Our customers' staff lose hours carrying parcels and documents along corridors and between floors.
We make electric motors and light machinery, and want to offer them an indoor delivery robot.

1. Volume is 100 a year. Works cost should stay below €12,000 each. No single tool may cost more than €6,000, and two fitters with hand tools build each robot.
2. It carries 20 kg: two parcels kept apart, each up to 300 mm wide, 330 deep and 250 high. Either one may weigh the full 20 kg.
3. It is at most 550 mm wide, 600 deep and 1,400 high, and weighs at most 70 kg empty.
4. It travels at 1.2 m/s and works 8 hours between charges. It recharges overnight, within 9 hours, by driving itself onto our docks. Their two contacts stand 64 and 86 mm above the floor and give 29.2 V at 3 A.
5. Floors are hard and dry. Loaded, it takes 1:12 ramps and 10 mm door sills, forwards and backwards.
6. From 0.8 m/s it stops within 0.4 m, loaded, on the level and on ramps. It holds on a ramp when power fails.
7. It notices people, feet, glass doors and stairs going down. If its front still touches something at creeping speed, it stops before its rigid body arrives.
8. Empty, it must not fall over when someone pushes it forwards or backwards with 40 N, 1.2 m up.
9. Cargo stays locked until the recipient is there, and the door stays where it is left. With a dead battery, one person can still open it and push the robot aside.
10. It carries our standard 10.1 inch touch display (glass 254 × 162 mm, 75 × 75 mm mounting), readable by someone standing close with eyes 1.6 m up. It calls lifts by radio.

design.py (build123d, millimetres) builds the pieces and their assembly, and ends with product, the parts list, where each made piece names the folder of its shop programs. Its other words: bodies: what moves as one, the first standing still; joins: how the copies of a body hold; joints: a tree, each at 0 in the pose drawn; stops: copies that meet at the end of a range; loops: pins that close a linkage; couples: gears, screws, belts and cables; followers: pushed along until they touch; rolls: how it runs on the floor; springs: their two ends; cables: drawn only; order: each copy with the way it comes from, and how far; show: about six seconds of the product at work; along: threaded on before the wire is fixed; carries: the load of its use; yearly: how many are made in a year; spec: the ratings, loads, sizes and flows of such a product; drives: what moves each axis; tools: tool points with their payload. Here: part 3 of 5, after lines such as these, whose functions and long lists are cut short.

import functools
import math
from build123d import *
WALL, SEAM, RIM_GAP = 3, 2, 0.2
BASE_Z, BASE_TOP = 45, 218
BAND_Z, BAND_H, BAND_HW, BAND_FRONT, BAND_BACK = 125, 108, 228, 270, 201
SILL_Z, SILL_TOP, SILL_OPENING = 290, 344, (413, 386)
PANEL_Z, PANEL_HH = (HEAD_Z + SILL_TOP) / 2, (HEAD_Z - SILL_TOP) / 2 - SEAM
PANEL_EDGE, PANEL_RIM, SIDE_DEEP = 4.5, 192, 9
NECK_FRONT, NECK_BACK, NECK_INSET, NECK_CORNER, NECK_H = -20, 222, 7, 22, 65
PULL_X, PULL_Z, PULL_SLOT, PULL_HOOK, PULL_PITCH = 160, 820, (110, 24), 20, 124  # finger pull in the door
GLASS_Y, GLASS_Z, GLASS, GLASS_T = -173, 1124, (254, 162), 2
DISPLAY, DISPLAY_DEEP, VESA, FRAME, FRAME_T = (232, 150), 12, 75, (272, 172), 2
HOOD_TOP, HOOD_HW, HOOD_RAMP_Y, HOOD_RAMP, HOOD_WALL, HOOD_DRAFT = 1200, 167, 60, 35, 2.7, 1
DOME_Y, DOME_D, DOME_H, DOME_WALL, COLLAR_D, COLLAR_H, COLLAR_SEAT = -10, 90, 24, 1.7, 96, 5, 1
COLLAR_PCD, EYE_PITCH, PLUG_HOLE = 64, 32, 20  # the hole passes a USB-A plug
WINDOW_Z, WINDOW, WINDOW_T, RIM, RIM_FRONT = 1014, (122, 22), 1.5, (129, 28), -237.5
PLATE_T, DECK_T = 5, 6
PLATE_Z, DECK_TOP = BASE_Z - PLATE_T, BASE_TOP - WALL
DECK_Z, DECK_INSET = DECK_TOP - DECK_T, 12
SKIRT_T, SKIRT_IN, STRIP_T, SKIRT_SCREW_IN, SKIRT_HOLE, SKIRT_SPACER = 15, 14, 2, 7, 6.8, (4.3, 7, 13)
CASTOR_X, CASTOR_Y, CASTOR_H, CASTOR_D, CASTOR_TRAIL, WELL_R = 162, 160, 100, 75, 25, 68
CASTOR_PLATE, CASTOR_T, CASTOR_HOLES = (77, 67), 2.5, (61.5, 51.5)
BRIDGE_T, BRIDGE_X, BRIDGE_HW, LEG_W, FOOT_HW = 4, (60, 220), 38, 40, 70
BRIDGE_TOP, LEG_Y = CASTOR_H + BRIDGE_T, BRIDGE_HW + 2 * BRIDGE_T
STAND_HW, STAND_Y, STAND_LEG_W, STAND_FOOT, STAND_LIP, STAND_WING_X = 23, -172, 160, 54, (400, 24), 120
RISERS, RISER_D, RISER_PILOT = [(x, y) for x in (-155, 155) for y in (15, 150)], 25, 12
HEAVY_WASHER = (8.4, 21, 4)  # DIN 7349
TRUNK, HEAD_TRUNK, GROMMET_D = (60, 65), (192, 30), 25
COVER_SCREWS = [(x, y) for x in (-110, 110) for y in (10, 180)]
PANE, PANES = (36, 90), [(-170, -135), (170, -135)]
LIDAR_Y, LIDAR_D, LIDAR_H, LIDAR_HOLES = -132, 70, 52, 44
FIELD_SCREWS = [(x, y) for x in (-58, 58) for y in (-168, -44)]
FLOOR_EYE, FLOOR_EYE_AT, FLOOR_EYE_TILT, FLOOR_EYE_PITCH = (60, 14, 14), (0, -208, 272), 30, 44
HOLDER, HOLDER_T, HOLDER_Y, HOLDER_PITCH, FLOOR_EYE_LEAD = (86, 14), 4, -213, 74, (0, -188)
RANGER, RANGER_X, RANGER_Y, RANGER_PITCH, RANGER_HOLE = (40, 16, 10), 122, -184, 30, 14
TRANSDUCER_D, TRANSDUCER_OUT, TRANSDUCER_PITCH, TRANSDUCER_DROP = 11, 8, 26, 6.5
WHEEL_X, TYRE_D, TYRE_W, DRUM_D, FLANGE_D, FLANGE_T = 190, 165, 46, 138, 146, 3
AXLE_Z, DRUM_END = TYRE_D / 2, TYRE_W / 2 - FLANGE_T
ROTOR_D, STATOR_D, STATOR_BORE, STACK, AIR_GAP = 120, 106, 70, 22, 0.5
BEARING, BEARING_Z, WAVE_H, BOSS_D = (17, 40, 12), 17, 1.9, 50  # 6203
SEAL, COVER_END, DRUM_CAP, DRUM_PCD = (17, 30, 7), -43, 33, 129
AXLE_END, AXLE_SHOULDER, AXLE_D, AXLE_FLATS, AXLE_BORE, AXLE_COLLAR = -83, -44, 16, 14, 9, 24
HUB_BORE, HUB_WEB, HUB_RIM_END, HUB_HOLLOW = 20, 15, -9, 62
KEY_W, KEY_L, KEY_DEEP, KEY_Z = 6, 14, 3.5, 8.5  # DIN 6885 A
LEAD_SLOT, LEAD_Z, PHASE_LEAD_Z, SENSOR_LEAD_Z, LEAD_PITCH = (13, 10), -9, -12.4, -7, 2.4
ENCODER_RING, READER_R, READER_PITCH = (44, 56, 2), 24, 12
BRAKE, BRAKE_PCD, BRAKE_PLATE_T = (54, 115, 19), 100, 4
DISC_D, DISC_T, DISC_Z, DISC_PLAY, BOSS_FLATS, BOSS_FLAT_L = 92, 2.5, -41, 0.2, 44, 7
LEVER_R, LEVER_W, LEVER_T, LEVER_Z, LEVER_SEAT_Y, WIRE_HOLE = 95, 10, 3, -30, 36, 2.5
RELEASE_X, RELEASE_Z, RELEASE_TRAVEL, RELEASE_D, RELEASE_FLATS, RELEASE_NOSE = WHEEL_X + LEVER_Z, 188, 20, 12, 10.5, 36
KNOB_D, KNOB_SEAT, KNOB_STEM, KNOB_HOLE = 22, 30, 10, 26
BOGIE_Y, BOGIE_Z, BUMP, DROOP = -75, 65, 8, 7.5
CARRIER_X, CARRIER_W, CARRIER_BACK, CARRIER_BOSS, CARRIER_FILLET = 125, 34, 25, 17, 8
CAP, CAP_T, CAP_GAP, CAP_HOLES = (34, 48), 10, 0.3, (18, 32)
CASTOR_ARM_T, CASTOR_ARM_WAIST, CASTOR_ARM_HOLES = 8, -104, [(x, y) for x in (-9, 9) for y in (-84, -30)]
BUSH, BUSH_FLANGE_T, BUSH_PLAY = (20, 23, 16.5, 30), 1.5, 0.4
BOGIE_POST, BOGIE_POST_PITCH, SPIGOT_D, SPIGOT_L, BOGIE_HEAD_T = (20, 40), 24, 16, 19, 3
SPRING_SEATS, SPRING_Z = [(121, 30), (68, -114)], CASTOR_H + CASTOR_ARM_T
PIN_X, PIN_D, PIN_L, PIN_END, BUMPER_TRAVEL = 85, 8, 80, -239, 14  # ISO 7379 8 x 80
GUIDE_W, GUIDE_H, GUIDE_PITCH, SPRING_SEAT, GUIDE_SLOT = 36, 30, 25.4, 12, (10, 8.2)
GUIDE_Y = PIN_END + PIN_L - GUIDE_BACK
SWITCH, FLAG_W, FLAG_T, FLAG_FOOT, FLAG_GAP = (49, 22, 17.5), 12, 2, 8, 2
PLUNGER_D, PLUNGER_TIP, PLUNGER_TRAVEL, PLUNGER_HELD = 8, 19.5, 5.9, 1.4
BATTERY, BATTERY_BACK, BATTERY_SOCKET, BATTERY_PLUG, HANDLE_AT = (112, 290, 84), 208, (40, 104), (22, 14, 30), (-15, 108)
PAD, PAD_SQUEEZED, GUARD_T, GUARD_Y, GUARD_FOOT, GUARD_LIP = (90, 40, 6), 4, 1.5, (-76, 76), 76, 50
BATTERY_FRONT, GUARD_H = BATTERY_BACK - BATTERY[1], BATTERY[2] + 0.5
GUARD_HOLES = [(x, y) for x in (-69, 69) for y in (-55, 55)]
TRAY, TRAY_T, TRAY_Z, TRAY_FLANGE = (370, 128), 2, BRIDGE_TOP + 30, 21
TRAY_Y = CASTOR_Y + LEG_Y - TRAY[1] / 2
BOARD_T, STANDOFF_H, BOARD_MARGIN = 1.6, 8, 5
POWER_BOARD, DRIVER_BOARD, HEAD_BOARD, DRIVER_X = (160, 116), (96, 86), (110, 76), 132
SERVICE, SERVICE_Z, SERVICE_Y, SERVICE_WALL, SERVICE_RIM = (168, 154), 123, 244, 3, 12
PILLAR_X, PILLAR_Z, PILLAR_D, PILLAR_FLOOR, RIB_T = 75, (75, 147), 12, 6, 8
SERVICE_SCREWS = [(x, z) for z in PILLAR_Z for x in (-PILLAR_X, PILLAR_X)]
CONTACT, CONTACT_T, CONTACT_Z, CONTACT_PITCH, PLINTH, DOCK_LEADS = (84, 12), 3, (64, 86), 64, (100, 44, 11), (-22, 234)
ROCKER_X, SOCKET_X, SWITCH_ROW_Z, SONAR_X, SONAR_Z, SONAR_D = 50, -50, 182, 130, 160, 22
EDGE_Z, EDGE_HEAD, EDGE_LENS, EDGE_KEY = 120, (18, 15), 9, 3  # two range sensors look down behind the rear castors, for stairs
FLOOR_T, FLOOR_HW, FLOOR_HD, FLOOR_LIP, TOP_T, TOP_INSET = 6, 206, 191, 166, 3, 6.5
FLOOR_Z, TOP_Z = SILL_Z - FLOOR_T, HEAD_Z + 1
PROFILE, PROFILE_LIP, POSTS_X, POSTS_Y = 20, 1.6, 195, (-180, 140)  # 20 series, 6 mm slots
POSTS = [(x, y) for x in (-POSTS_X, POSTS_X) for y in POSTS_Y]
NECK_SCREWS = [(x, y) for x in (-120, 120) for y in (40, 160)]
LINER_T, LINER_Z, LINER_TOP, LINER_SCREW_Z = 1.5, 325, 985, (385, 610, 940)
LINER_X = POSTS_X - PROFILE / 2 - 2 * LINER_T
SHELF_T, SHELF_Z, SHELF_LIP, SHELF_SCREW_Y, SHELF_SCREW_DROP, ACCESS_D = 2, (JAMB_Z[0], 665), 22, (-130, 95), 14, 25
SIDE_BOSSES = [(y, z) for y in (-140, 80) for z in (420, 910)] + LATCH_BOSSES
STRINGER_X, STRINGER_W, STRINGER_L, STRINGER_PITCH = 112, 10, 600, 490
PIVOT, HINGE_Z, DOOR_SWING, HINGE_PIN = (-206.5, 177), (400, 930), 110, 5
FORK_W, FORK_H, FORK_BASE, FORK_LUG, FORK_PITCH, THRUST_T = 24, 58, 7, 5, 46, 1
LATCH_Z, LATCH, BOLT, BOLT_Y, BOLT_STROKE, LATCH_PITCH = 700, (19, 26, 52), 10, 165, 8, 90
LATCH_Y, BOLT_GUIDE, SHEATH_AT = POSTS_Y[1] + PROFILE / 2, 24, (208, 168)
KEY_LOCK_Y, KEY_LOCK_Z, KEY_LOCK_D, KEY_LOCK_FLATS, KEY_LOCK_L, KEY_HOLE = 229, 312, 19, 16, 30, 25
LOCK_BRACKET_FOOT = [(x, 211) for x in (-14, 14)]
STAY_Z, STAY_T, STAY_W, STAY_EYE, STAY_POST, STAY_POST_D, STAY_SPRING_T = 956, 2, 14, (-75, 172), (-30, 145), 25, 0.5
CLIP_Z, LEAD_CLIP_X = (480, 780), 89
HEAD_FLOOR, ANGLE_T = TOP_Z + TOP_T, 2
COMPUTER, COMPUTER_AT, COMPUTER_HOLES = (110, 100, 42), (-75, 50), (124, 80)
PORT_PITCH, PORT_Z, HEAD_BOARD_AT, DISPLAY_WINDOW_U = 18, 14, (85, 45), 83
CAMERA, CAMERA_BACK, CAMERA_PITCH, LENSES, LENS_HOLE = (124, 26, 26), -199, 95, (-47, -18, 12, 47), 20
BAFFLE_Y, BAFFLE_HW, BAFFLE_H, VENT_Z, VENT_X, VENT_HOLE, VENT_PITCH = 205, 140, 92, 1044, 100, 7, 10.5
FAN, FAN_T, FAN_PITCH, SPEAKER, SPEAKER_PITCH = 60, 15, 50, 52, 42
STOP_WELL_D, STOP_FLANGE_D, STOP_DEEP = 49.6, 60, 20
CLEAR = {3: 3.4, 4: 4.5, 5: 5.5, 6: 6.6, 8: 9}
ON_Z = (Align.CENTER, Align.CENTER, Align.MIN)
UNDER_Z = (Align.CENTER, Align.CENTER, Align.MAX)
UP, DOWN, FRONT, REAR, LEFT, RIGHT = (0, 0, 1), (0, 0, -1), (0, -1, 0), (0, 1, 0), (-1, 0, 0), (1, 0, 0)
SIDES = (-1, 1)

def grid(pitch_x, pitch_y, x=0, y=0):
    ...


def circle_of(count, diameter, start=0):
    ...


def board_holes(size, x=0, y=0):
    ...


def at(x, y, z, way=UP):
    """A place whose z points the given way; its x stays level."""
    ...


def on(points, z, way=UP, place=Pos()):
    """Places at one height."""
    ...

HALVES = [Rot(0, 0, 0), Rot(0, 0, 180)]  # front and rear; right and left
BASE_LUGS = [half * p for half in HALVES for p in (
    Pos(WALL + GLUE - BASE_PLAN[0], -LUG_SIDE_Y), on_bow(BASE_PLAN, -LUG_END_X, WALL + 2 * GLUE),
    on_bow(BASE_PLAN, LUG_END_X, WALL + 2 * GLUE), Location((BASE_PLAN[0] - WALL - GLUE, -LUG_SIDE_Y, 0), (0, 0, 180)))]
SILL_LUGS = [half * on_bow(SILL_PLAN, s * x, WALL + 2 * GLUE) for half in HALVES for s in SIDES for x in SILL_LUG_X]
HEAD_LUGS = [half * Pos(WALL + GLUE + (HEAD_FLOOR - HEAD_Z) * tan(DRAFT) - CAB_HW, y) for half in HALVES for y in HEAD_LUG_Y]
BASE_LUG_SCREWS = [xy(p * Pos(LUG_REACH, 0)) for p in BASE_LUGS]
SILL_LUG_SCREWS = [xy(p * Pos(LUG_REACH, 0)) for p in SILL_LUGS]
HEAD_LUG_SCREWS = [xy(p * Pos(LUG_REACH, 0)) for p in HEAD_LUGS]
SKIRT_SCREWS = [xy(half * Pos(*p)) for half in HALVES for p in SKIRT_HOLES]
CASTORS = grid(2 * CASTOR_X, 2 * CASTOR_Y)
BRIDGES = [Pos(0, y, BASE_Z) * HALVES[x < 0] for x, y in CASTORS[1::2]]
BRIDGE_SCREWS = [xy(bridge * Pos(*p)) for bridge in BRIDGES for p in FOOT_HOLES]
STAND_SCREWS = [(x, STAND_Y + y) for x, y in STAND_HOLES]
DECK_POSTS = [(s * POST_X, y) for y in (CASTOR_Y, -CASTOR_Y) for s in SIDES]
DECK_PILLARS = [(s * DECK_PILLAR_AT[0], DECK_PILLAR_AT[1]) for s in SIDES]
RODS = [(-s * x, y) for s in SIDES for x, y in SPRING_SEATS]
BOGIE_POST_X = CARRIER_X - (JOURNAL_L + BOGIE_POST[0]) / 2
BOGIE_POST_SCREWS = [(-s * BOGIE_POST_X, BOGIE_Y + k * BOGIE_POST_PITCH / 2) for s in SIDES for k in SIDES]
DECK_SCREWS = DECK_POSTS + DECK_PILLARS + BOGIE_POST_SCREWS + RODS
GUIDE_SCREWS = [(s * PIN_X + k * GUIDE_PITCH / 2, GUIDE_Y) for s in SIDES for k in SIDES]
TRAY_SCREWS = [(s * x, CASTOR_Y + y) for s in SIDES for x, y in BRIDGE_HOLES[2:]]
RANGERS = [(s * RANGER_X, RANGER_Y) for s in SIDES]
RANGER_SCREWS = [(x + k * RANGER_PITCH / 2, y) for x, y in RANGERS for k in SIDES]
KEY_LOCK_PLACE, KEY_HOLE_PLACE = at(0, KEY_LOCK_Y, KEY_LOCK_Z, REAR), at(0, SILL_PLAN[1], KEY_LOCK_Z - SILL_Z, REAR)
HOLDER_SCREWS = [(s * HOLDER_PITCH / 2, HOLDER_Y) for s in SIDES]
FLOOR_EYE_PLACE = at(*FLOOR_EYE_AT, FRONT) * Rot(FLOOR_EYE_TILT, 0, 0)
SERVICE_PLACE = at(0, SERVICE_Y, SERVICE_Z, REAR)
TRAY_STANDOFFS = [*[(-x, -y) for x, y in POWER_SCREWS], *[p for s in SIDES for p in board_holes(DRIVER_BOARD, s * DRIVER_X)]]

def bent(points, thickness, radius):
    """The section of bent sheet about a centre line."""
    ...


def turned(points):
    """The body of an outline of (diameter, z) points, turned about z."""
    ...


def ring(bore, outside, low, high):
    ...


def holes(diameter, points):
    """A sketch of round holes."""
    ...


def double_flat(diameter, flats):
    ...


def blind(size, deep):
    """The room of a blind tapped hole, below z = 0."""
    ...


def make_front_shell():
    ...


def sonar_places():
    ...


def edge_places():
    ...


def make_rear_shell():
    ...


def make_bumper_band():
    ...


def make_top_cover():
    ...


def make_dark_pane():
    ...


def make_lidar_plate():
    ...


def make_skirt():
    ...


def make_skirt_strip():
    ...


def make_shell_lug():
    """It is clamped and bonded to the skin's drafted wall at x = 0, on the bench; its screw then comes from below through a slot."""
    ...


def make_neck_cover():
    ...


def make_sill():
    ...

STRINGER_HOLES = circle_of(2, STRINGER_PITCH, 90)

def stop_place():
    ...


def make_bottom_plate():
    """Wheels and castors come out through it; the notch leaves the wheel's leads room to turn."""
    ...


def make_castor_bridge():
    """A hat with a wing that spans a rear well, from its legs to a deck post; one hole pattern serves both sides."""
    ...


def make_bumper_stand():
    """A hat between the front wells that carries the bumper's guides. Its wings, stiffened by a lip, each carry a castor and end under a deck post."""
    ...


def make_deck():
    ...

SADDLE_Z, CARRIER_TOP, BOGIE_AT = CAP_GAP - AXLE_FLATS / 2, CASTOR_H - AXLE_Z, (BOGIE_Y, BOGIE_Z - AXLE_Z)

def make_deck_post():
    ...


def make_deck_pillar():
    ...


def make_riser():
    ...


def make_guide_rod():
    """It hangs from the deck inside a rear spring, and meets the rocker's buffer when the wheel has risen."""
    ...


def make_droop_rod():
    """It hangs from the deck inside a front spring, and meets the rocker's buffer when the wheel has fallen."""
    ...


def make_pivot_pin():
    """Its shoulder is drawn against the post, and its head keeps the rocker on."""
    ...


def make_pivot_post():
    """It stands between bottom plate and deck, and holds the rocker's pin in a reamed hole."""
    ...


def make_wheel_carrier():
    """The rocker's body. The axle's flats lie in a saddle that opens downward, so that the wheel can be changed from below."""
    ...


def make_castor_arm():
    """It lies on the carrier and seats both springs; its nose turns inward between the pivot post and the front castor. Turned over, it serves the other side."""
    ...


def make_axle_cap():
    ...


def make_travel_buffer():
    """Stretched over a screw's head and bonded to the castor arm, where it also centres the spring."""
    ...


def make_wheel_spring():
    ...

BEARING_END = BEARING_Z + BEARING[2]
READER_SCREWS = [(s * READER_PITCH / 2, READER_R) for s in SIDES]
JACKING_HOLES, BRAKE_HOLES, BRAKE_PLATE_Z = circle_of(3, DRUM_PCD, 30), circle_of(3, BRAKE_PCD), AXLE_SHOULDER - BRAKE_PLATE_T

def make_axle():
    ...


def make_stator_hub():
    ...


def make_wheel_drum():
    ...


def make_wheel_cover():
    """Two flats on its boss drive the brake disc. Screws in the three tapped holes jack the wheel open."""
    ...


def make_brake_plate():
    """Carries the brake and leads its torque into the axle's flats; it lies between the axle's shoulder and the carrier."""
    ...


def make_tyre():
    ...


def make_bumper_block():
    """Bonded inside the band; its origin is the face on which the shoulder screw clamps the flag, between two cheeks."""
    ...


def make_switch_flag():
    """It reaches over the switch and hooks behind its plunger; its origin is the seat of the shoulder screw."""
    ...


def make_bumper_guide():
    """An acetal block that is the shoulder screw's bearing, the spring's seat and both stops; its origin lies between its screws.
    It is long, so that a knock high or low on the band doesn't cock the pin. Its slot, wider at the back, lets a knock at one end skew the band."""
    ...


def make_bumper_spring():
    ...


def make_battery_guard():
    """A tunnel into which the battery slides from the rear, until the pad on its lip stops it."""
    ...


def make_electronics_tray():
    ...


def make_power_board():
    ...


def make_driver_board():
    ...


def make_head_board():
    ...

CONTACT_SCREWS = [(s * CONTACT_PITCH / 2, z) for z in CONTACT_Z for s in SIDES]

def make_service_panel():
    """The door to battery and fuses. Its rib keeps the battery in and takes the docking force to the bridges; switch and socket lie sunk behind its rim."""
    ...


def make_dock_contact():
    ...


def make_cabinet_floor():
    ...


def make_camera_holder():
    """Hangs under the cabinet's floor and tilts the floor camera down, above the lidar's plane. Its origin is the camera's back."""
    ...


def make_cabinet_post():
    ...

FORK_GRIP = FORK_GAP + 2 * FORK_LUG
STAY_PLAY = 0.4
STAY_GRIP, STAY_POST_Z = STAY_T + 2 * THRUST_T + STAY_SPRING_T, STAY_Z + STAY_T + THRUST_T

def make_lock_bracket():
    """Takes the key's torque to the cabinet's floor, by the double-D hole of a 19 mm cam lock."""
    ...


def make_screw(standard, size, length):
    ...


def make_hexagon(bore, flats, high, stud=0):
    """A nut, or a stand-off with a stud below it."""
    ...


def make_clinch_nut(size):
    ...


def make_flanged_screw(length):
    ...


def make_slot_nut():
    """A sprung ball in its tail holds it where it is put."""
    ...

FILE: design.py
def make_hole_plug():
    d = ACCESS_D
    return turned([(0, 1.5), (d + 4, 1.5), (d + 5, 0), (d - 0.1, 0), (d - 0.1, -SHELF_T), (d + 0.9, -SHELF_T - 0.2), (d - 1, -9), (d - 2.6, -9), (d - 2.6, 0), (0, 0)])


def make_e_clip():
    with BuildPart() as clip:
        with BuildSketch():
            Circle(4.5)
            Circle(2, mode=Mode.SUBTRACT)
            Rectangle(5, 3.34, align=(Align.MIN, Align.CENTER), mode=Mode.SUBTRACT)
        extrude(amount=0.7)
    return clip.part


def make_shoulder_screw():
    with BuildPart() as screw:
        add(turned([(0, -11), (6, -11), (6, -2.6), (4.6, -2.6), (4.6, 0), (PIN_D, 0), (PIN_D, PIN_L), (13, PIN_L), (13, PIN_L + 5.5), (0, PIN_L + 5.5)]))
        with BuildSketch(Plane.XY.offset(PIN_L + 5.5)):
            RegularPolygon(2, 6, major_radius=False)
        extrude(amount=-3.3, mode=Mode.SUBTRACT)
    return screw.part


def make_grommet(panel):
    bore, flange = GROMMET_D - 6, GROMMET_D + 6
    return turned([(bore, -2), (GROMMET_D, -2), (GROMMET_D + 2.4, 0), (GROMMET_D, 0), (GROMMET_D, panel), (flange, panel), (flange, panel + 2), (bore, panel + 2)])


def make_cable_clip():
    with BuildPart() as clip:
        with BuildSketch(Plane.XZ):
            Rectangle(34, 2, align=(Align.CENTER, Align.MIN))
            with Locations((0, 12)):
                Circle(11.5)
                Circle(10, mode=Mode.SUBTRACT)
        extrude(amount=6, both=True)
    return clip.part


def make_ring_terminal():
    with BuildPart() as terminal:
        with BuildSketch():
            Circle(3.2)
            Rectangle(9, 3.6, align=(Align.MIN, Align.CENTER))
            Circle(1.6, mode=Mode.SUBTRACT)
        extrude(amount=0.8)
        with Locations((13, 0, 2.3)):
            Cylinder(2.3, 10, rotation=(0, 90, 0))
    return terminal.part


def make_bush():
    (bore, outside, length, flange), t = BUSH, BUSH_FLANGE_T
    return turned([(bore + 0.03, t), (flange, t), (flange, 0), (outside, 0), (outside, t + 0.8 - length), (outside - 0.8, t - length), (bore + 0.03, t - length)])


def make_key():
    with BuildPart() as key:
        with BuildSketch():
            SlotOverall(KEY_L, KEY_W, rotation=90)
        extrude(amount=KEY_W)
    return key.part


def make_stator():
    """27 teeth with their coils."""
    with BuildPart() as stator:
        add(ring(STATOR_BORE, STATOR_D, -STACK / 2, STACK / 2))
        with PolarLocations(STATOR_D / 2, 27):
            Box(4, 2.4, STACK, mode=Mode.SUBTRACT)
        with BuildSketch():
            with PolarLocations((STATOR_D + STATOR_BORE) / 4 + 1, 27):
                RectangleRounded(10, 8.4, 2)
        extrude(amount=STACK / 2 + 4, both=True)
    return stator.part


def make_rotor():
    """30 magnets on a steel ring."""
    with BuildPart() as rotor:
        add(ring(STATOR_D + 2 * AIR_GAP, ROTOR_D, -STACK / 2, STACK / 2))
        with PolarLocations(STATOR_D / 2, 30):
            Box(7, 1, STACK, mode=Mode.SUBTRACT)
    return rotor.part


def make_brake():
    """Coil, springs, armature and flange, round the room in which the disc runs. Its bracket seats a sheath on either side of the lever."""
    bore, outside, long = BRAKE
    with BuildPart() as brake:
        add(ring(bore, outside, AXLE_SHOULDER, AXLE_SHOULDER + long))
        with BuildSketch(Plane.XY.offset(AXLE_SHOULDER)):
            with Locations((-LEVER_R - 4, 0)):
                Rectangle(LEVER_R - bore / 2, 2 * LEVER_SEAT_Y + LEVER_T, align=(Align.MIN, Align.CENTER))
            with Locations((-(LEVER_R + outside / 2) / 2 - 2, 0)):
                RectangleRounded(26, 2 * LEVER_SEAT_Y - 16, 4, mode=Mode.SUBTRACT)
        extrude(amount=LEVER_T)
        with Locations(*[(-LEVER_R, s * LEVER_SEAT_Y, AXLE_SHOULDER) for s in SIDES]):
            Box(8, LEVER_T, LEVER_Z + 4 - AXLE_SHOULDER, align=ON_Z)
        with Locations((-LEVER_R, 0, LEVER_Z)):
            Cylinder(WIRE_HOLE / 2, 3 * LEVER_SEAT_Y, rotation=(90, 0, 0), mode=Mode.SUBTRACT)
        add(ring(outside - 8.2, outside, LEVER_Z - LEVER_T / 2 - 0.1, LEVER_Z + LEVER_T / 2 + 0.1), mode=Mode.SUBTRACT)
        add(ring(0, DISC_D + 1, DISC_Z - DISC_PLAY, DISC_Z + DISC_T + DISC_PLAY), mode=Mode.SUBTRACT)
        with Locations(*on(BRAKE_HOLES, AXLE_SHOULDER, DOWN)):
            add(blind(4, 10), mode=Mode.SUBTRACT)
    return brake.part


def make_brake_lever():
    """Turned either way, its ring lifts the armature on ball ramps and opens a switch."""
    with BuildPart() as lever:
        with BuildSketch(Plane.XY.offset(LEVER_Z)):
            Circle(BRAKE[1] / 2)
            SlotCenterPoint((-LEVER_R / 2, 0), (-LEVER_R, 0), LEVER_W)
            Circle(BRAKE[1] / 2 - 4, mode=Mode.SUBTRACT)
        extrude(amount=LEVER_T / 2, both=True)
    return lever.part


def make_brake_disc():
    with BuildPart() as disc:
        with BuildSketch(Plane.XY.offset(DISC_Z)):
            Circle(DISC_D / 2)
            add(double_flat(BOSS_D + 0.1, BOSS_FLATS + 0.1), mode=Mode.SUBTRACT)
        extrude(amount=DISC_T)
    return disc.part


def make_encoder_reader():
    with BuildPart() as reader:
        with BuildSketch():
            with Locations((0, READER_R)):
                RectangleRounded(20, 9, 2)
        extrude(amount=ENCODER_RING[2] + AIR_GAP - BEARING_Z)
        with Locations(*READER_SCREWS):
            add(blind(3, 8), mode=Mode.SUBTRACT)
    return reader.part


def make_lead_potting():
    """Silicone that beds the leads in the axle's window and shuts the way past the shaft seal."""
    with BuildPart() as potting:
        with BuildSketch(Plane.YZ.offset(7)):
            with Locations((0, LEAD_Z)):
                SlotOverall(*LEAD_SLOT, rotation=90)
            with Locations((0, PHASE_LEAD_Z)):
                SlotOverall(3 * LEAD_PITCH, LEAD_PITCH, mode=Mode.SUBTRACT)
            add(holes(3.2, [(0, SENSOR_LEAD_Z)]), mode=Mode.SUBTRACT)
        extrude(amount=AXLE_COLLAR / 2 - 7)
    return potting.part


def make_lead_bush():
    return turned([(8.2, -1), (12, -1), (12, 0), (AXLE_BORE, 0), (AXLE_BORE, 9), (8.2, 9)])


def make_shaft_seal():
    bore, outside, wide = SEAL
    return turned([(bore + 3, 0), (outside, 0), (outside, wide), (outside - 3, wide), (outside - 3, 1.5), (bore + 5, 1.5), (bore + 4, wide - 1), (bore + 1, wide - 1), (bore, wide - 2.5)])


def make_wave_washer():
    return ring(33.2, 39.6, 0, WAVE_H)


CASTOR_AXLE, CASTOR_CROWN = CASTOR_D / 2 - CASTOR_H, -11.5


def make_castor_plate():
    with BuildPart() as plate:
        with BuildSketch():
            RectangleRounded(*CASTOR_PLATE, 6)
            add(holes(CLEAR[6], grid(*CASTOR_HOLES)), mode=Mode.SUBTRACT)
        extrude(amount=-CASTOR_T)
        add(turned([(0, -CASTOR_T), (36, -CASTOR_T), (46, -6.6), (10, -6.6), (10, -14.2), (15, -14.2), (10, -16.6), (0, -16.6)]))  # ball race and king pin
    return plate.part


def make_castor_fork():
    with BuildPart() as fork:
        with BuildSketch(Plane.XZ):
            add(bent([(-17.25, -CASTOR_H), (-17.25, CASTOR_CROWN - 1.25), (17.25, CASTOR_CROWN - 1.25), (17.25, -CASTOR_H)], CASTOR_T, 3.75))
        extrude(amount=CASTOR_D, both=True)
        with BuildSketch(Plane.YZ):
            with Locations((CASTOR_TRAIL, CASTOR_AXLE)):
                Circle(10)
            with Locations((0, CASTOR_CROWN - 4.5)):
                Rectangle(50, 9)
            make_hull()
        extrude(amount=CASTOR_D, both=True, mode=Mode.INTERSECT)
        add(turned([(0, CASTOR_CROWN), (50, CASTOR_CROWN), (46, -7), (0, -7)]))
        Cylinder(5.1, 32, mode=Mode.SUBTRACT)
        with Locations((0, CASTOR_TRAIL, CASTOR_AXLE)):
            Cylinder(4, 44, rotation=(0, 90, 0))
        with Locations(*[at(s * 18.5, CASTOR_TRAIL, CASTOR_AXLE, (s, 0, 0)) for s in SIDES]):
            add(make_hexagon(6, 13, 5))
    return fork.part


def make_castor_wheel():
    with BuildPart() as wheel:
        Cylinder(CASTOR_D / 2, 25)
        fillet(wheel.edges().filter_by(GeomType.CIRCLE), 4)
        with Locations((0, 0, -12.5), (0, 0, 12.5)):
            Cylinder(25, 12, mode=Mode.SUBTRACT)
        Cylinder(9, 31.6)
        Hole(4.1)
    return wheel.part


def make_switch_body():
    """Its origin lies between its two holes; the plunger points to -y."""
    with BuildPart() as body:
        with BuildSketch():
            RectangleRounded(*SWITCH[:2], 2)
            add(holes(4.2, circle_of(2, GUIDE_PITCH)), mode=Mode.SUBTRACT)
        extrude(amount=SWITCH[2] / 2, both=True)
        with Locations(at(0, 0, 0, FRONT)):
            Cylinder(PLUNGER_D / 2 + 0.05, PLUNGER_TIP, align=ON_Z, mode=Mode.SUBTRACT)
        with Locations(*[at(x, SWITCH[1] / 2, 0, REAR) for x in (-20, 0, 20)]):  # screw terminals
            Cylinder(3.5, 3, align=ON_Z)
    return body.part


def make_switch_plunger():
    return turned([(0, PLUNGER_TRAVEL), (PLUNGER_D, PLUNGER_TRAVEL), (PLUNGER_D, PLUNGER_TIP - 0.5), (PLUNGER_D - 1, PLUNGER_TIP), (0, PLUNGER_TIP)])


def make_battery():
    """Its origin is the middle of its rear lower edge; handle and keyed socket are on that end."""
    with BuildPart() as battery:
        Box(*BATTERY, align=(Align.CENTER, Align.MAX, Align.MIN))
        fillet(battery.edges(), 4)
        with Locations((BATTERY_SOCKET[0], 0, BATTERY_SOCKET[1] - BASE_Z)):
            Box(18, 12, 10, mode=Mode.SUBTRACT)
        with BuildSketch(Plane.XY.offset(HANDLE_AT[1] - BASE_Z)):
            with Locations((HANDLE_AT[0], 0)):
                RectangleRounded(70, 44, 8)
                RectangleRounded(60, 36, 4, mode=Mode.SUBTRACT)
        extrude(amount=6, both=True)
    return battery.part


def make_battery_plug():
    with BuildPart() as plug:
        with Locations((0, 0, -10)):
            Box(*BATTERY_PLUG, align=(Align.CENTER, Align.MIN, Align.MIN))
        fillet(plug.edges().filter_by(Axis.Y), 2)
        Box(18.04, 6, 10.04, align=(Align.CENTER, Align.MAX, Align.CENTER))  # its sprung contacts grip in the socket
    return plug.part


def make_foam_pad():
    with BuildPart() as pad:
        Box(*PAD, align=ON_Z)
    return pad.part


def make_lidar():
    with BuildPart() as lidar:
        add(turned([(0, 0), (LIDAR_D + 6, 0), (LIDAR_D + 6, 16), (LIDAR_D, 20), (LIDAR_D - 6, 20), (LIDAR_D - 2, 42), (LIDAR_D, 42), (LIDAR_D, LIDAR_H - 3), (LIDAR_D - 6, LIDAR_H), (0, LIDAR_H)]))
        with Locations(*[at(x, y, 0, DOWN) for x, y in grid(LIDAR_HOLES, LIDAR_HOLES)]):
            add(blind(3, 7), mode=Mode.SUBTRACT)
    return lidar.part


def make_sonar():
    return turned([(0, 2), (SONAR_D + 2, 2), (SONAR_D + 4, 0), (SONAR_D, 0), (SONAR_D, -WALL - 0.2), (SONAR_D + 0.8, -WALL - 0.2), (SONAR_D - 1, -7), (SONAR_D - 1, -18), (0, -18)])


def make_edge_sensor():
    """Snaps in like the ultrasonic sensor, and looks straight down past the skirt from its head; x points up, where a nib keeps it from turning."""
    across, out = EDGE_HEAD
    with BuildPart() as sensor:
        add(make_sonar())
        add(turned([(0, 0), (across, 0), (across, out - 2), (across - 4, out), (0, out)]))
        with Locations((SONAR_D / 2, 0, 0)):
            Box(EDGE_KEY, EDGE_KEY, WALL, align=UNDER_Z)
        with Locations(at(-across / 2, 0, EDGE_LENS, LEFT)):
            Cylinder(3, 4, mode=Mode.SUBTRACT)
    return sensor.part


def make_ranger():
    """One transducer sends and one listens. Its origin lies on the cabinet floor's underside, and its leads leave by the spigot."""
    with BuildPart() as ranger:
        Box(*RANGER, align=UNDER_Z)
        fillet(ranger.edges().filter_by(Axis.Z), 2)
        for x, _ in circle_of(2, TRANSDUCER_PITCH):
            with Locations(at(x, -RANGER[1] / 2 - TRANSDUCER_OUT, -TRANSDUCER_DROP, REAR)):
                add(turned([(0, 1), (TRANSDUCER_D - 2, 1), (TRANSDUCER_D - 2, 0), (TRANSDUCER_D, 0), (TRANSDUCER_D, 2 * TRANSDUCER_OUT), (0, 2 * TRANSDUCER_OUT)]))
        Cylinder(RANGER_HOLE / 2 - 0.2, FLOOR_T + 1, align=ON_Z)
        with Locations(*circle_of(2, RANGER_PITCH)):
            add(blind(3, 6), mode=Mode.SUBTRACT)
    return ranger.part


def make_rocker_body():
    with BuildPart() as body:
        add(turned([(17, 2), (22, 2), (23, 0), (20, 0), (20, -SERVICE_WALL), (21, -SERVICE_WALL), (19.6, -7), (19.6, -14), (0, -14), (0, -4), (17, -4)]))
        with Locations((0, -3.5, -14), (0, 3.5, -14)):
            Box(4.8, 0.8, 8, align=UNDER_Z)
    return body.part


def make_rocker():
    with BuildPart() as rocker:
        Sphere(8.45)
        with Locations(Location((0, 0, 1), (10, 0, 0))):
            Box(20, 20, 6, mode=Mode.INTERSECT)
    return rocker.part


def make_charging_socket():
    with BuildPart() as socket:
        add(turned([(0, -7.5), (16, -7.5), (16, -2.5), (19, -2.5), (19, 0), (16, 0), (16, 11.5), (13.2, 11.5), (13.2, 1), (0, 1)]))
        with PolarLocations(3.8, 3):
            Cylinder(1, 20, align=(Align.CENTER, Align.CENTER, Align.CENTER))
    return socket.part


def flatted(body, diameter, flats):
    """A barrel below z = 0 with the two flats that keep it from turning in its hole."""
    with BuildPart() as barrel:
        add(body)
        with Locations(*[(s * (flats + diameter) / 2, 0) for s in SIDES]):
            Box(diameter, diameter, 3 * diameter, align=UNDER_Z, mode=Mode.SUBTRACT)
    return barrel.part


def make_release_body():
    """A guide tube on a threaded bush; the sheath is seated in its nose."""
    d = RELEASE_D
    return flatted(turned([(6.2, KNOB_SEAT), (d, KNOB_SEAT), (d, 3), (d + 6, 3), (d + 6, 0), (d, 0), (d, -12), (d - 2, -12), (d - 2, 6 - RELEASE_NOSE),
                           (7, 6 - RELEASE_NOSE), (7, -RELEASE_NOSE), (WIRE_HOLE, -RELEASE_NOSE), (WIRE_HOLE, -26), (6.2, -26)]), d, RELEASE_FLATS)


def make_release_knob():
    with BuildPart() as knob:
        add(turned([(0, -KNOB_STEM), (6, -KNOB_STEM), (6, KNOB_SEAT), (RELEASE_D, KNOB_SEAT), (RELEASE_D, KNOB_SEAT + 7), (KNOB_D, KNOB_SEAT + 9), (KNOB_D, KNOB_SEAT + 16), (0, KNOB_SEAT + 16)]))
        fillet(knob.edges().group_by(Axis.Z)[-1], 3)
    return knob.part


def make_key_lock():
    """The key turns the core, which draws the wire of the sheathed cable at its back."""
    d = KEY_LOCK_D
    return flatted(turned([(13.1, 2.5), (d + 2, 2.5), (d + 4, 1.5), (d + 4, 0), (d, 0), (d, -20), (8, -24), (8, -KEY_LOCK_L), (0, -KEY_LOCK_L), (0, -18), (13.1, -18)]), d, KEY_LOCK_FLATS)


def make_key_core():
    with BuildPart() as core:
        add(ring(0, 13, -17.9, 2.5))
        with Locations((0, 0, 2.5)):
            Box(2.3, 7.8, 16, align=UNDER_Z, mode=Mode.SUBTRACT)
    return core.part


def make_latch_body():
    """Its origin is the middle of its underside on the post's face."""
    with BuildPart() as body:
        Box(*LATCH, align=(Align.CENTER, Align.MIN, Align.MIN))
        with Locations((0, 0, LATCH[2] / 2)):
            Box(LATCH[0], 2, LATCH_PITCH + 12, align=(Align.CENTER, Align.MIN, Align.CENTER))
        with Locations(*[(0, 0, LATCH[2] / 2 + s * LATCH_PITCH / 2) for s in SIDES]):
            Cylinder(CLEAR[4] / 2, 4, rotation=(90, 0, 0), mode=Mode.SUBTRACT)
        with Locations((SHEATH_AT[0] - POSTS_X, SHEATH_AT[1] - LATCH_Y)):  # seat of the release cable's sheath
            Box(7.2, 10, LATCH[2] / 2, align=ON_Z)
        with Locations((0, BOLT_Y - LATCH_Y)):
            Box(BOLT + 0.2, BOLT + 0.2, BOLT_GUIDE, align=ON_Z, mode=Mode.SUBTRACT)
        with Locations((0, BOLT_Y - LATCH_Y, BOLT_GUIDE)):
            Box(BOLT + 3.4, BOLT + 0.2, 2 + BOLT_STROKE, align=ON_Z, mode=Mode.SUBTRACT)
    return body.part


def make_latch_bolt():
    """Bevelled toward the door, so that the strike lifts it."""
    with BuildPart() as bolt:
        with BuildSketch(Plane.YZ):
            Polygon((-BOLT / 2, -12), (1 - BOLT / 2, -12), (BOLT / 2, -3), (BOLT / 2, BOLT_GUIDE), (-BOLT / 2, BOLT_GUIDE), align=None)
        extrude(amount=BOLT / 2, both=True)
        with Locations((0, 0, BOLT_GUIDE)):  # its head keeps it in the lock
            Box(BOLT + 3, BOLT, 2, align=ON_Z)
    return bolt.part


def make_display():
    with BuildPart() as display:
        with BuildSketch():
            RectangleRounded(*GLASS, 2)
        extrude(amount=-GLASS_T)
        Box(*DISPLAY, DISPLAY_DEEP, align=UNDER_Z)
        with Locations(*[at(x, y, -DISPLAY_DEEP, DOWN) for x, y in grid(VESA, VESA)]):
            add(blind(4, 6), mode=Mode.SUBTRACT)
    return display.part


def make_depth_camera():
    with BuildPart() as camera:
        with BuildSketch():
            SlotOverall(*CAMERA[:2])
        extrude(amount=CAMERA[2])
        with Locations(*[(x, 0, CAMERA[2]) for x in LENSES]):
            Cylinder(4, 1, mode=Mode.SUBTRACT)
        with Locations(*[at(x, y, 0, DOWN) for x, y in circle_of(2, CAMERA_PITCH)]):
            add(blind(4, 6), mode=Mode.SUBTRACT)
    return camera.part


def make_floor_camera():
    with BuildPart() as camera:
        with BuildSketch():
            RectangleRounded(*FLOOR_EYE[:2], 4)
        extrude(amount=FLOOR_EYE[2])
        with Locations(*[(x, 0, FLOOR_EYE[2]) for x in (-10, 10)]):
            Cylinder(4, 1, mode=Mode.SUBTRACT)
        with Locations(*on(circle_of(2, FLOOR_EYE_PITCH), 0, DOWN)):
            add(blind(3, 6), mode=Mode.SUBTRACT)
    return camera.part


def make_ceiling_camera():
    with BuildPart() as camera:
        add(turned([(0, 0), (44, 0), (44, 9), (34, 13), (16, 13), (14, 18), (0, 19)]))
        with Locations(*[at(x, y, 0, DOWN) for x, y in circle_of(2, EYE_PITCH)]):
            add(blind(3, 6), mode=Mode.SUBTRACT)
    return camera.part


def make_computer():
    with BuildPart() as computer:
        with BuildSketch():
            RectangleRounded(COMPUTER_HOLES[0] + 12, COMPUTER[1], 4)
            add(holes(CLEAR[3], grid(*COMPUTER_HOLES)), mode=Mode.SUBTRACT)
        extrude(amount=2)
        Box(*COMPUTER, align=ON_Z)
        with Locations((0, 0, COMPUTER[2])):
            with GridLocations(8, 0, 13, 1):
                Box(4, COMPUTER[1], 20, mode=Mode.SUBTRACT)
            Box(50, 50, 10, align=UNDER_Z)
            Cylinder(23, 8, align=UNDER_Z, mode=Mode.SUBTRACT)
            Cylinder(10, 9, align=UNDER_Z)
        with Locations(*[(PORT_PITCH * k, -COMPUTER[1] / 2, PORT_Z) for k in range(-2, 3)]):
            Box(13, 4, 6, mode=Mode.SUBTRACT)
    return computer.part


def make_antenna():
    return turned([(0, 0), (30, 0), (30, 6), (12, 12), (9, 100), (6, 104), (0, 104)])


def make_fan_frame():
    with BuildPart() as frame:
        with BuildSketch():
            RectangleRounded(FAN, FAN, 4)
            Circle(FAN / 2 - 1.5, mode=Mode.SUBTRACT)
            add(holes(4.3, grid(FAN_PITCH, FAN_PITCH)), mode=Mode.SUBTRACT)
        extrude(amount=FAN_T)
        Cylinder(14.5, 2.4, align=ON_Z)
        with PolarLocations(21, 3):
            Box(17, 3, 2.4, align=ON_Z)
        Cylinder(1.5, FAN_T - 3, align=ON_Z)
    return frame.part


def make_fan_rotor():
    with BuildPart() as rotor:
        add(turned([(3.1, 2.5), (29, 2.5), (29, FAN_T - 1), (0, FAN_T - 1), (0, FAN_T - 2.9), (3.1, FAN_T - 2.9)]))
        with PolarLocations(20.5, 7):
            with Locations(Location((0, 0, FAN_T / 2 + 1), (40, 0, 0))):
                Box(14, 11, 1)
    return rotor.part


def make_speaker():
    with BuildPart() as speaker:
        with BuildSketch():
            RectangleRounded(SPEAKER, SPEAKER, 4)
            add(holes(CLEAR[3], grid(SPEAKER_PITCH, SPEAKER_PITCH)), mode=Mode.SUBTRACT)
        extrude(amount=1.5)
        add(turned([(0, 0), (46, 0), (28, -18), (40, -18), (40, -32), (0, -32)]))
        add(turned([(0, 2), (44, 2), (14, -9), (0, -6)]), mode=Mode.SUBTRACT)
    return speaker.part


def make_stop_body():
    return turned([(18.3, 11), (27, 11), (29.5, 10), (29.5, 0), (22, 0), (22, -13), (0, -13), (0, 5), (18.3, 5)])


def make_stop_head():
    with BuildPart() as head:
        add(ring(0, 40, 20, 39))
        fillet(head.edges().group_by(Axis.Z)[-1], 9)
        add(ring(0, 18, 10, 20))
    return head.part

def make_stop_contacts():
    with BuildPart() as contacts:
        with Locations((0, 0, -13)):
            Box(29.5, 29.5, 6, align=UNDER_Z)
            with GridLocations(10, 0, 2, 1):
                Box(9.7, 38, 34, align=UNDER_Z)
    return contacts.part


# Where the copies stand

WHEELS = [half * Location((WHEEL_X, 0, AXLE_Z), (0, 90, 0)) for half in HALVES]
CARRIERS = [Pos(-s * CARRIER_X, 0, AXLE_Z) for s in SIDES]
CASTOR_ARMS = [Pos(CARRIER_X, 0, CASTOR_H), Location((-CARRIER_X, 0, SPRING_Z), (0, 180, 0))]
BOGIE_POSTS = [Pos(0, BOGIE_Y, BASE_Z) * half * Pos(BOGIE_POST_X, 0) for half in HALVES]
BOGIE_PINS = [post * at(BOGIE_POST[0] / 2, 0, BOGIE_Z - BASE_Z, RIGHT) for post in BOGIE_POSTS]
SWITCH_Z = BRIDGE_TOP + GUIDE_H + SWITCH[2] / 2
SWITCHES = [Location((s * PIN_X, GUIDE_Y, SWITCH_Z), (0, 0, 180)) for s in SIDES]
BOARD_Z, HEAD_BOARD_Z = TRAY_Z + STANDOFF_H, TOP_Z + STANDOFF_H
TRAY_PLACE = Pos(0, TRAY_Y)
POWER_PLACE, HEAD_BOARD_PLACE = Location((0, TRAY_Y, BOARD_Z), (0, 0, 180)), Pos(*HEAD_BOARD_AT, HEAD_BOARD_Z)
DRIVER_PLACES = [Pos(s * DRIVER_X, 0) * POWER_PLACE for s in (1, -1)]
SERVICE_BACK, CONTACT_Y = SERVICE_Y - SERVICE_WALL, SERVICE_Y + PLINTH[2]
CONTACT_BACK = CONTACT_Y - SERVICE_WALL
ROCKER_PLACE, SOCKET_PLACE = at(ROCKER_X, SERVICE_Y, SWITCH_ROW_Z, REAR), at(SOCKET_X, SERVICE_BACK, SWITCH_ROW_Z, REAR)
RELEASES = [at(s * RELEASE_X, CASTOR_Y + LEG_Y, RELEASE_Z, REAR) for s in SIDES]  # each works the far brake, so that its sheath bends with the rocker
STOP_SEAT = stop_place() * Pos(0, 0, -STOP_DEEP)
FORKS = [at(-POSTS_X, LATCH_Y, z - (THRUST_T - 0.4) / 2, REAR) for z in HINGE_Z]
HINGE_PINS = [Pos(*PIVOT, fork.position.Z + FORK_GRIP / 2) for fork in FORKS]
STAY_PIN, STAY_POST_PLACE = Pos(*STAY_EYE, STAY_Z + STAY_T + STAY_PLAY), Pos(*STAY_POST, STAY_POST_Z)
PULL_PLACE = at(PULL_X, PANEL_RIM, PULL_Z, REAR)
LEAD_CLIPS = [at(s * LEAD_CLIP_X, TRAY_Y - TRAY[1] / 2, TRAY_Z + 12, FRONT) for s in SIDES]
FORK_FACES = [fork * Pos(x, y) for fork in FORKS for x, y in circle_of(2, FORK_PITCH, 90)]
LATCH_FACES = [at(POSTS_X, LATCH_Y, LATCH_Z + (LATCH[2] + s * LATCH_PITCH) / 2, REAR) for s in SIDES]
SIDE_SEATS = [at(s * (LINER_X + LINER_T), y, z, (-s, 0, 0)) for s in SIDES for y, z in SIDE_BOSSES]
STRINGERS = [half * at(s * STRINGER_X, -PANEL_RIM, PANEL_Z, REAR) * HALVES[s < 0] for half in HALVES for s in SIDES]
PANEL_SEATS = [place for stringer in STRINGERS for place in on(STRINGER_HOLES, 0, UP, stringer)]
PIN_SEATS = [at(-PIN_X, PIN_END, BAND_Z, REAR), at(PIN_X, PIN_END, BAND_Z, REAR) * Rot(0, 0, 180)]
BLOCK_SEATS = [seat * Pos(0, 0, -FLAG_T) for seat in PIN_SEATS]
FAN_PLACE, SPEAKER_PLACE = at(-VENT_X, BAFFLE_Y - ANGLE_T, VENT_Z, FRONT), at(VENT_X, BAFFLE_Y, VENT_Z, REAR)
DOME_PLACE, EYE_Z = Pos(0, DOME_Y, HOOD_TOP), COLLAR_H - COLLAR_SEAT
RIM_PLACE = at(0, RIM_FRONT, WINDOW_Z, FRONT)

SOCKET, BUTTON, FLAT = "ISO4762", "ISO7380", "ISO10642"
# Screws that go into metal in the base and in the door, and the key lock's nut, are fitted with medium thread locker.
SCREWS = {
    "Bridge screw": (SOCKET, 5, 10), "Castor screw": (SOCKET, 6, 12), "Post screw": (SOCKET, 6, 16), "Buffer screw": (SOCKET, 5, 6),
    "Deck screw": (FLAT, 6, 16), "Riser screw": (SOCKET, 8, 20), "Cap screw": (SOCKET, 6, 25), "Wheel cover screw": (BUTTON, 4, 12),
    "Reader screw": (FLAT, 3, 20), "Guard screw": (BUTTON, 4, 6), "Guide screw": (SOCKET, 4, 55), "Carrier screw": (SOCKET, 6, 20),
    "Tray screw": (BUTTON, 4, 8), "Board screw": (BUTTON, 3, 6), "Service screw": (SOCKET, 4, 10), "Contact screw": (FLAT, 3, 16),
    "Lidar screw": (FLAT, 3, 8), "Pivot screw": (SOCKET, 8, 20), "Skirt screw": (BUTTON, 4, 20), "Cover screw": (BUTTON, 4, 8),
    "Ranger screw": (BUTTON, 3, 10), "Floor screw": (FLAT, 5, 16), "Head plate screw": (SOCKET, 5, 12), "Holder screw": (BUTTON, 4, 10),
    "Shelf screw": (BUTTON, 4, 6), "Skin screw": (BUTTON, 4, 10), "Fork screw": (SOCKET, 4, 12), "Arm screw": (BUTTON, 4, 8),
    "Latch screw": (BUTTON, 4, 8), "Angle screw": (BUTTON, 4, 8), "Lock screw": (BUTTON, 3, 8), "Bracket screw": (BUTTON, 3, 5),
    "Fan screw": (SOCKET, 4, 20), "Speaker screw": (BUTTON, 3, 6), "Display screw": (BUTTON, 4, 8), "VESA screw": (BUTTON, 4, 6),
    "LED screw": ("TAPPING", 2.9, 9.5), "Collar screw": (BUTTON, 3, 6), "Eye screw": (BUTTON, 3, 8), "Camera screw": (BUTTON, 4, 6),
    "Brake screw": (FLAT, 4, 12), "Pull screw": (BUTTON, 4, 10), "Stay post screw": (SOCKET, 8, 20),
}
FLANGED_SCREWS = {"Liner screw": 25, "Shell screw": 12, "Sill screw": 12, "Head screw": 10}  # ISO 7380-2 M4


def put(piece, places):
    return [place * piece for place in places]


def each(places, *inner):
    """The same inner places in each of the outer ones."""
    return [place * local for place in places for local in inner]


def screws(name, places):
    return put(make_flanged_screw(FLANGED_SCREWS[name]) if name in FLANGED_SCREWS else make_screw(*SCREWS[name]), places)


if __name__ == "__main__":
    insert, e_clip, slot_nut = ring(4, 5, -8, 0), make_e_clip(), make_slot_nut()
    heavy_washer, nylon_washer = ring(*HEAVY_WASHER[:2], 0, HEAVY_WASHER[2]), ring(5.3, 10, 0, THRUST_T)
    in_slot, bearing_places = Location((0, 0, -PROFILE_LIP), (0, 0, 90)), each(WHEELS, Pos(0, 0, BEARING_Z), Pos(0, 0, -BEARING_END))
    assembly = Compound(children=[
        Pos(0, 0, PLATE_Z) * make_bottom_plate(),  # Bottom plate-1
        *put(make_castor_bridge(), BRIDGES),  # Castor bridge
        Pos(0, STAND_Y, BASE_Z) * make_bumper_stand(),  # Bumper stand-1
        *screws("Bridge screw", on(BRIDGE_SCREWS + STAND_SCREWS, BASE_Z + BRIDGE_T)),  # Bridge screw
        *put(make_castor_plate(), on(CASTORS, CASTOR_H)),  # Castor plate
        *put(make_castor_fork(), on(CASTORS, CASTOR_H)),  # Castor fork
        *put(make_castor_wheel(), each(on(CASTORS, CASTOR_H), at(0, CASTOR_TRAIL, CASTOR_AXLE, RIGHT))),  # Castor wheel
        *put(make_clinch_nut(6), each(on(CASTORS, BRIDGE_TOP), *on(grid(*CASTOR_HOLES), 0))),  # Castor nut
        *screws("Castor screw", each(on(CASTORS, CASTOR_H), *on(grid(*CASTOR_HOLES), -CASTOR_T, DOWN))),  # Castor screw
        *put(make_deck_post(), on(DECK_POSTS, BRIDGE_TOP)),  # Deck post
        *put(make_deck_pillar(), on(DECK_PILLARS, BASE_Z)),  # Deck pillar
        *screws("Post screw", on(DECK_POSTS, CASTOR_H, DOWN) + on(DECK_PILLARS + BOGIE_POST_SCREWS, PLATE_Z, DOWN)),  # Post screw

        *put(make_axle(), WHEELS),  # Axle
        *put(make_key(), each(WHEELS, at(KEY_DEEP - HUB_BORE / 2, 0, KEY_Z, LEFT))),  # Key
        *put(make_lead_potting(), WHEELS),  # Lead potting
        *put(make_lead_bush(), each(WHEELS, Pos(0, 0, AXLE_END))),  # Lead bush
        *put(make_stator_hub(), WHEELS),  # Stator hub
        *put(make_stator(), WHEELS),  # Stator
        *put(make_encoder_reader(), WHEELS),  # Encoder reader
        *screws("Reader screw", each(WHEELS, *on(READER_SCREWS, HUB_WEB))),  # Reader screw
        *put(ring(BEARING[0], 24.4, 0, BEARING[2]), bearing_places),  # Bearing inner ring
        *put(ring(24.5, BEARING[1], 0, BEARING[2]), bearing_places),  # Bearing outer ring
        *put(make_wheel_drum(), WHEELS),  # Wheel drum
        *put(make_rotor(), WHEELS),  # Rotor
        *put(make_tyre(), WHEELS),  # Tyre
        *put(make_wave_washer(), each(WHEELS, Pos(0, 0, BEARING_END))),  # Wave washer
        *put(make_wheel_cover(), WHEELS),  # Wheel cover
        *put(ring(*ENCODER_RING[:2], -BEARING_Z, ENCODER_RING[2] - BEARING_Z), WHEELS),  # Encoder ring
        *put(make_shaft_seal(), each(WHEELS, Pos(0, 0, COVER_END))),  # Shaft seal
        *screws("Wheel cover screw", each(WHEELS, *on(circle_of(6, DRUM_PCD), -TYRE_W / 2, DOWN))),  # Wheel cover screw
        *put(make_brake(), WHEELS),  # Brake
        *put(make_brake_disc(), WHEELS),  # Brake disc
        *put(make_brake_lever(), WHEELS),  # Brake lever
        *put(make_brake_plate(), each(WHEELS, Pos(0, 0, BRAKE_PLATE_Z))),  # Brake plate
        *screws("Brake screw", each(WHEELS, *on(BRAKE_HOLES, BRAKE_PLATE_Z, DOWN))),  # Brake screw

        *put(make_wheel_carrier(), CARRIERS),  # Wheel carrier
        *put(make_bush(), each(CARRIERS, *[at(s * CARRIER_W / 2, *BOGIE_AT, (s, 0, 0)) for s in SIDES])),  # Bush
        *put(make_axle_cap(), each(CARRIERS, Pos(0, 0, -AXLE_FLATS / 2 - CAP_T))),  # Axle cap
        *screws("Cap screw", each(CARRIERS, *on(grid(*CAP_HOLES), -AXLE_FLATS / 2 - CAP_T, DOWN))),  # Cap screw
        *put(make_castor_arm(), CASTOR_ARMS),  # Castor arm
        *screws("Carrier screw", each(CARRIERS, *on(CASTOR_ARM_HOLES, CARRIER_TOP + CASTOR_ARM_T))),  # Carrier screw
        *put(make_pivot_post(), BOGIE_POSTS),  # Pivot post
        *put(make_pivot_pin(), BOGIE_PINS),  # Pivot pin
        *put(heavy_washer, each(BOGIE_PINS, at(0, 0, -BOGIE_POST[0], DOWN))),  # Pivot washer
        *screws("Pivot screw", each(BOGIE_PINS, at(0, 0, -BOGIE_POST[0] - HEAVY_WASHER[2], DOWN))),  # Pivot screw
        *screws("Buffer screw", on(RODS, SPRING_Z)),  # Buffer screw
        *put(make_travel_buffer(), on(RODS, SPRING_Z)),  # Travel buffer
        *put(make_wheel_spring(), on(RODS, SPRING_Z)),  # Wheel spring
        *put(make_guide_rod(), on(RODS[::2], DECK_Z)),  # Guide rod
        *put(make_droop_rod(), on(RODS[1::2], DECK_Z)),  # Droop rod

        Pos(0, BATTERY_BACK, BASE_Z) * make_battery(),  # Battery-1
        Pos(BATTERY_SOCKET[0], BATTERY_BACK, BATTERY_SOCKET[1]) * make_battery_plug(),  # Battery plug-1
        at(0, BATTERY_FRONT - PAD_SQUEEZED, BASE_Z + GUARD_H - GUARD_LIP / 2, REAR) * make_foam_pad(),  # Foam pad-1
        Pos(0, 0, BASE_Z) * make_battery_guard(),  # Battery guard-1
        *screws("Guard screw", on(GUARD_HOLES, BASE_Z + GUARD_T)),  # Guard screw
        *put(make_hexagon(4, 7, TRAY_Z - BRIDGE_TOP, 6), on(TRAY_SCREWS, BRIDGE_TOP)),  # Tray stand-off
        Pos(0, TRAY_Y, TRAY_Z) * make_electronics_tray(),  # Electronics tray-1
        *put(make_clinch_nut(4), [at(x, CASTOR_Y + LEG_Y - TRAY_T, z, FRONT) for x, z in SERVICE_SCREWS[2:]]),  # Tray nut
        *screws("Tray screw", on(TRAY_SCREWS, TRAY_Z + TRAY_T)),  # Tray screw
        *put(ring(3, 4.2, 0, STANDOFF_H), on(TRAY_STANDOFFS, TRAY_Z, UP, TRAY_PLACE) + on(board_holes(HEAD_BOARD, *HEAD_BOARD_AT), TOP_Z)),  # Board stand-off
        POWER_PLACE * make_power_board(),  # Power board-1
        *put(make_driver_board(), DRIVER_PLACES),  # Driver board
        HEAD_BOARD_PLACE * make_head_board(),  # Head board-1
        *screws("Board screw", on(TRAY_STANDOFFS, BOARD_Z + BOARD_T, UP, TRAY_PLACE) + on(board_holes(HEAD_BOARD), BOARD_T, UP, HEAD_BOARD_PLACE)),  # Board screw
        *put(make_release_body(), RELEASES),  # Brake release
        *put(make_release_knob(), RELEASES),  # Brake release knob
        *put(make_hexagon(RELEASE_D, 17, 4), each(RELEASES, at(0, 0, -TRAY_T, DOWN))),  # Brake release nut

        at(0, -BAND_BACK, BAND_Z, FRONT) * make_bumper_band(),  # Bumper band-1
        *put(make_bumper_block(), BLOCK_SEATS),  # Bumper block
        *put(ring(6, 7, -12, 0), BLOCK_SEATS),  # Bumper insert
        *put(make_switch_flag(), [Pos(s * PIN_X, PIN_END, BAND_Z) for s in SIDES]),  # Switch flag
        *put(make_shoulder_screw(), PIN_SEATS),  # Bumper pin
        *put(make_bumper_spring(), PIN_SEATS),  # Bumper spring
        *put(make_bumper_guide(), [Pos(s * PIN_X, GUIDE_Y, BRIDGE_TOP) for s in SIDES]),  # Bumper guide
        *put(make_switch_body(), SWITCHES),  # Bumper switch
        *put(make_switch_plunger(), each(SWITCHES, at(0, PLUNGER_HELD, 0, FRONT))),  # Bumper switch plunger
        *screws("Guide screw", on(GUIDE_SCREWS, SWITCH_Z + SWITCH[2] / 2)),  # Guide screw

        SERVICE_PLACE * make_service_panel(),  # Service panel-1
        *screws("Service screw", [at(x, CASTOR_Y + LEG_Y + PILLAR_FLOOR, z, REAR) for x, z in SERVICE_SCREWS]),  # Service screw
        *put(make_dock_contact(), [at(0, CONTACT_Y, z, REAR) for z in CONTACT_Z]),  # Dock contact
        *screws("Contact screw", [at(x, CONTACT_Y + CONTACT_T, z, REAR) for x, z in CONTACT_SCREWS]),  # Contact screw
        *put(make_ring_terminal(), [at(x, CONTACT_BACK - 2.4, z, FRONT) * Rot(0, 0, 180) for x, z in CONTACT_SCREWS if x > 0]),  # Ring terminal
        *put(make_hexagon(3, 5.5, 2.4), [at(x, CONTACT_BACK, z, FRONT) for x, z in CONTACT_SCREWS]),  # Contact nut
        *put(make_hexagon(3, 5.5, 2.4), [at(x, CONTACT_BACK - 3.2, z, FRONT) for x, z in CONTACT_SCREWS if x > 0]),  # Terminal nut
        ROCKER_PLACE * make_rocker_body(),  # Power switch-1
        ROCKER_PLACE * make_rocker(),  # Power switch rocker-1
        SOCKET_PLACE * make_charging_socket(),  # Charging socket-1
        SOCKET_PLACE * Pos(0, 0, SERVICE_WALL) * make_hexagon(16, 18, 2),  # Charging socket nut-1

        Pos(0, 0, DECK_Z) * make_deck(),  # Deck-1
        *screws("Deck screw", on(DECK_SCREWS, DECK_TOP)),  # Deck screw
        *put(make_riser(), on(RISERS, DECK_TOP)),  # Riser
        *put(heavy_washer, on(RISERS, SILL_Z)),  # Riser washer
        *screws("Riser screw", on(RISERS, DECK_Z, DOWN) + on(RISERS, SILL_Z + HEAVY_WASHER[2])),  # Riser screw
        *put(make_grommet(DECK_T), on([TRUNK], DECK_Z) + on([TRUNK, FLOOR_EYE_LEAD], FLOOR_Z)),  # Trunk grommet
        Pos(0, 0, DECK_TOP) * make_lidar_plate(),  # Lidar plate-1
        Pos(0, LIDAR_Y, BASE_TOP) * make_lidar(),  # Lidar-1
        *screws("Lidar screw", on(grid(LIDAR_HOLES, LIDAR_HOLES, 0, LIDAR_Y), DECK_TOP, DOWN) + on(FIELD_SCREWS, BASE_TOP)),  # Lidar screw

        Pos(0, 0, BASE_Z) * make_front_shell(),  # Front shell-1
        Location((0, 0, BASE_Z), (0, 0, 180)) * make_rear_shell(),  # Rear shell-1
        *put(make_sonar(), sonar_places()),  # Ultrasonic sensor
        *put(make_edge_sensor(), edge_places()),  # Edge sensor
        *put(make_shell_lug(), each([Pos(0, 0, BASE_Z)], *BASE_LUGS) + each([Pos(0, 0, SILL_Z)], *SILL_LUGS) + each([Pos(0, 0, HEAD_FLOOR)], *HEAD_LUGS)),  # Shell lug
        *put(insert, on(BASE_LUG_SCREWS, BASE_Z, DOWN) + on(SILL_LUG_SCREWS, SILL_Z, DOWN) + on(HEAD_LUG_SCREWS, HEAD_FLOOR, DOWN)),  # Shell insert
        *screws("Shell screw", on(BASE_LUG_SCREWS, PLATE_Z, DOWN)),  # Shell screw
        Pos(0, 0, DECK_TOP) * make_top_cover(),  # Top cover-1
        *screws("Cover screw", on(COVER_SCREWS, BASE_TOP) + on(NECK_SCREWS, FLOOR_Z - WALL, DOWN)),  # Cover screw
        *put(make_dark_pane(), on(PANES, DECK_TOP)),  # Dark pane
        *put(make_skirt(), each(HALVES, Pos(0, 0, PLATE_Z - SKIRT_T))),  # Skirt
        *put(make_skirt_strip(), each(HALVES, Pos(0, 0, PLATE_Z - SKIRT_SPACER[2] - STRIP_T))),  # Skirt strip
        *put(ring(*SKIRT_SPACER[:2], -SKIRT_SPACER[2], 0), on(SKIRT_SCREWS, PLATE_Z)),  # Skirt spacer
        *screws("Skirt screw", on(SKIRT_SCREWS, PLATE_Z - SKIRT_SPACER[2] - STRIP_T, DOWN)),  # Skirt screw

        Pos(0, 0, FLOOR_Z - NECK_H) * make_neck_cover(),  # Neck cover-1
        Pos(0, 0, FLOOR_Z) * make_cabinet_floor(),  # Cabinet floor-1
        Pos(0, 0, SILL_Z) * make_sill(),  # Sill-1
        *screws("Sill screw", on(SILL_LUG_SCREWS, FLOOR_Z, DOWN)),  # Sill screw
        Location((0, KEY_LOCK_Y, SILL_Z), (0, 0, 180)) * make_lock_bracket(),  # Lock bracket-1
        *screws("Lock screw", on(LOCK_BRACKET_FOOT, SILL_Z + ANGLE_T)),  # Lock screw
        KEY_LOCK_PLACE * make_key_lock(),  # Key lock-1
        KEY_LOCK_PLACE * make_key_core(),  # Key lock core-1
        KEY_LOCK_PLACE * at(0, 0, -ANGLE_T, DOWN) * make_hexagon(KEY_LOCK_D, 22, 3),  # Key lock nut-1

        *put(make_ranger(), on(RANGERS, FLOOR_Z)),  # Ultrasonic ranger
        *screws("Ranger screw", on(RANGER_SCREWS, SILL_Z)),  # Ranger screw
        FLOOR_EYE_PLACE * make_camera_holder(),  # Camera holder-1
        FLOOR_EYE_PLACE * make_floor_camera(),  # Floor camera-1
        *screws("Holder screw", on(HOLDER_SCREWS, FLOOR_Z - HOLDER_T, DOWN)),  # Holder screw
        *put(make_cabinet_post(), on(POSTS, SILL_Z)),  # Cabinet post
        *screws("Floor screw", on(POSTS, FLOOR_Z, DOWN)),  # Floor screw
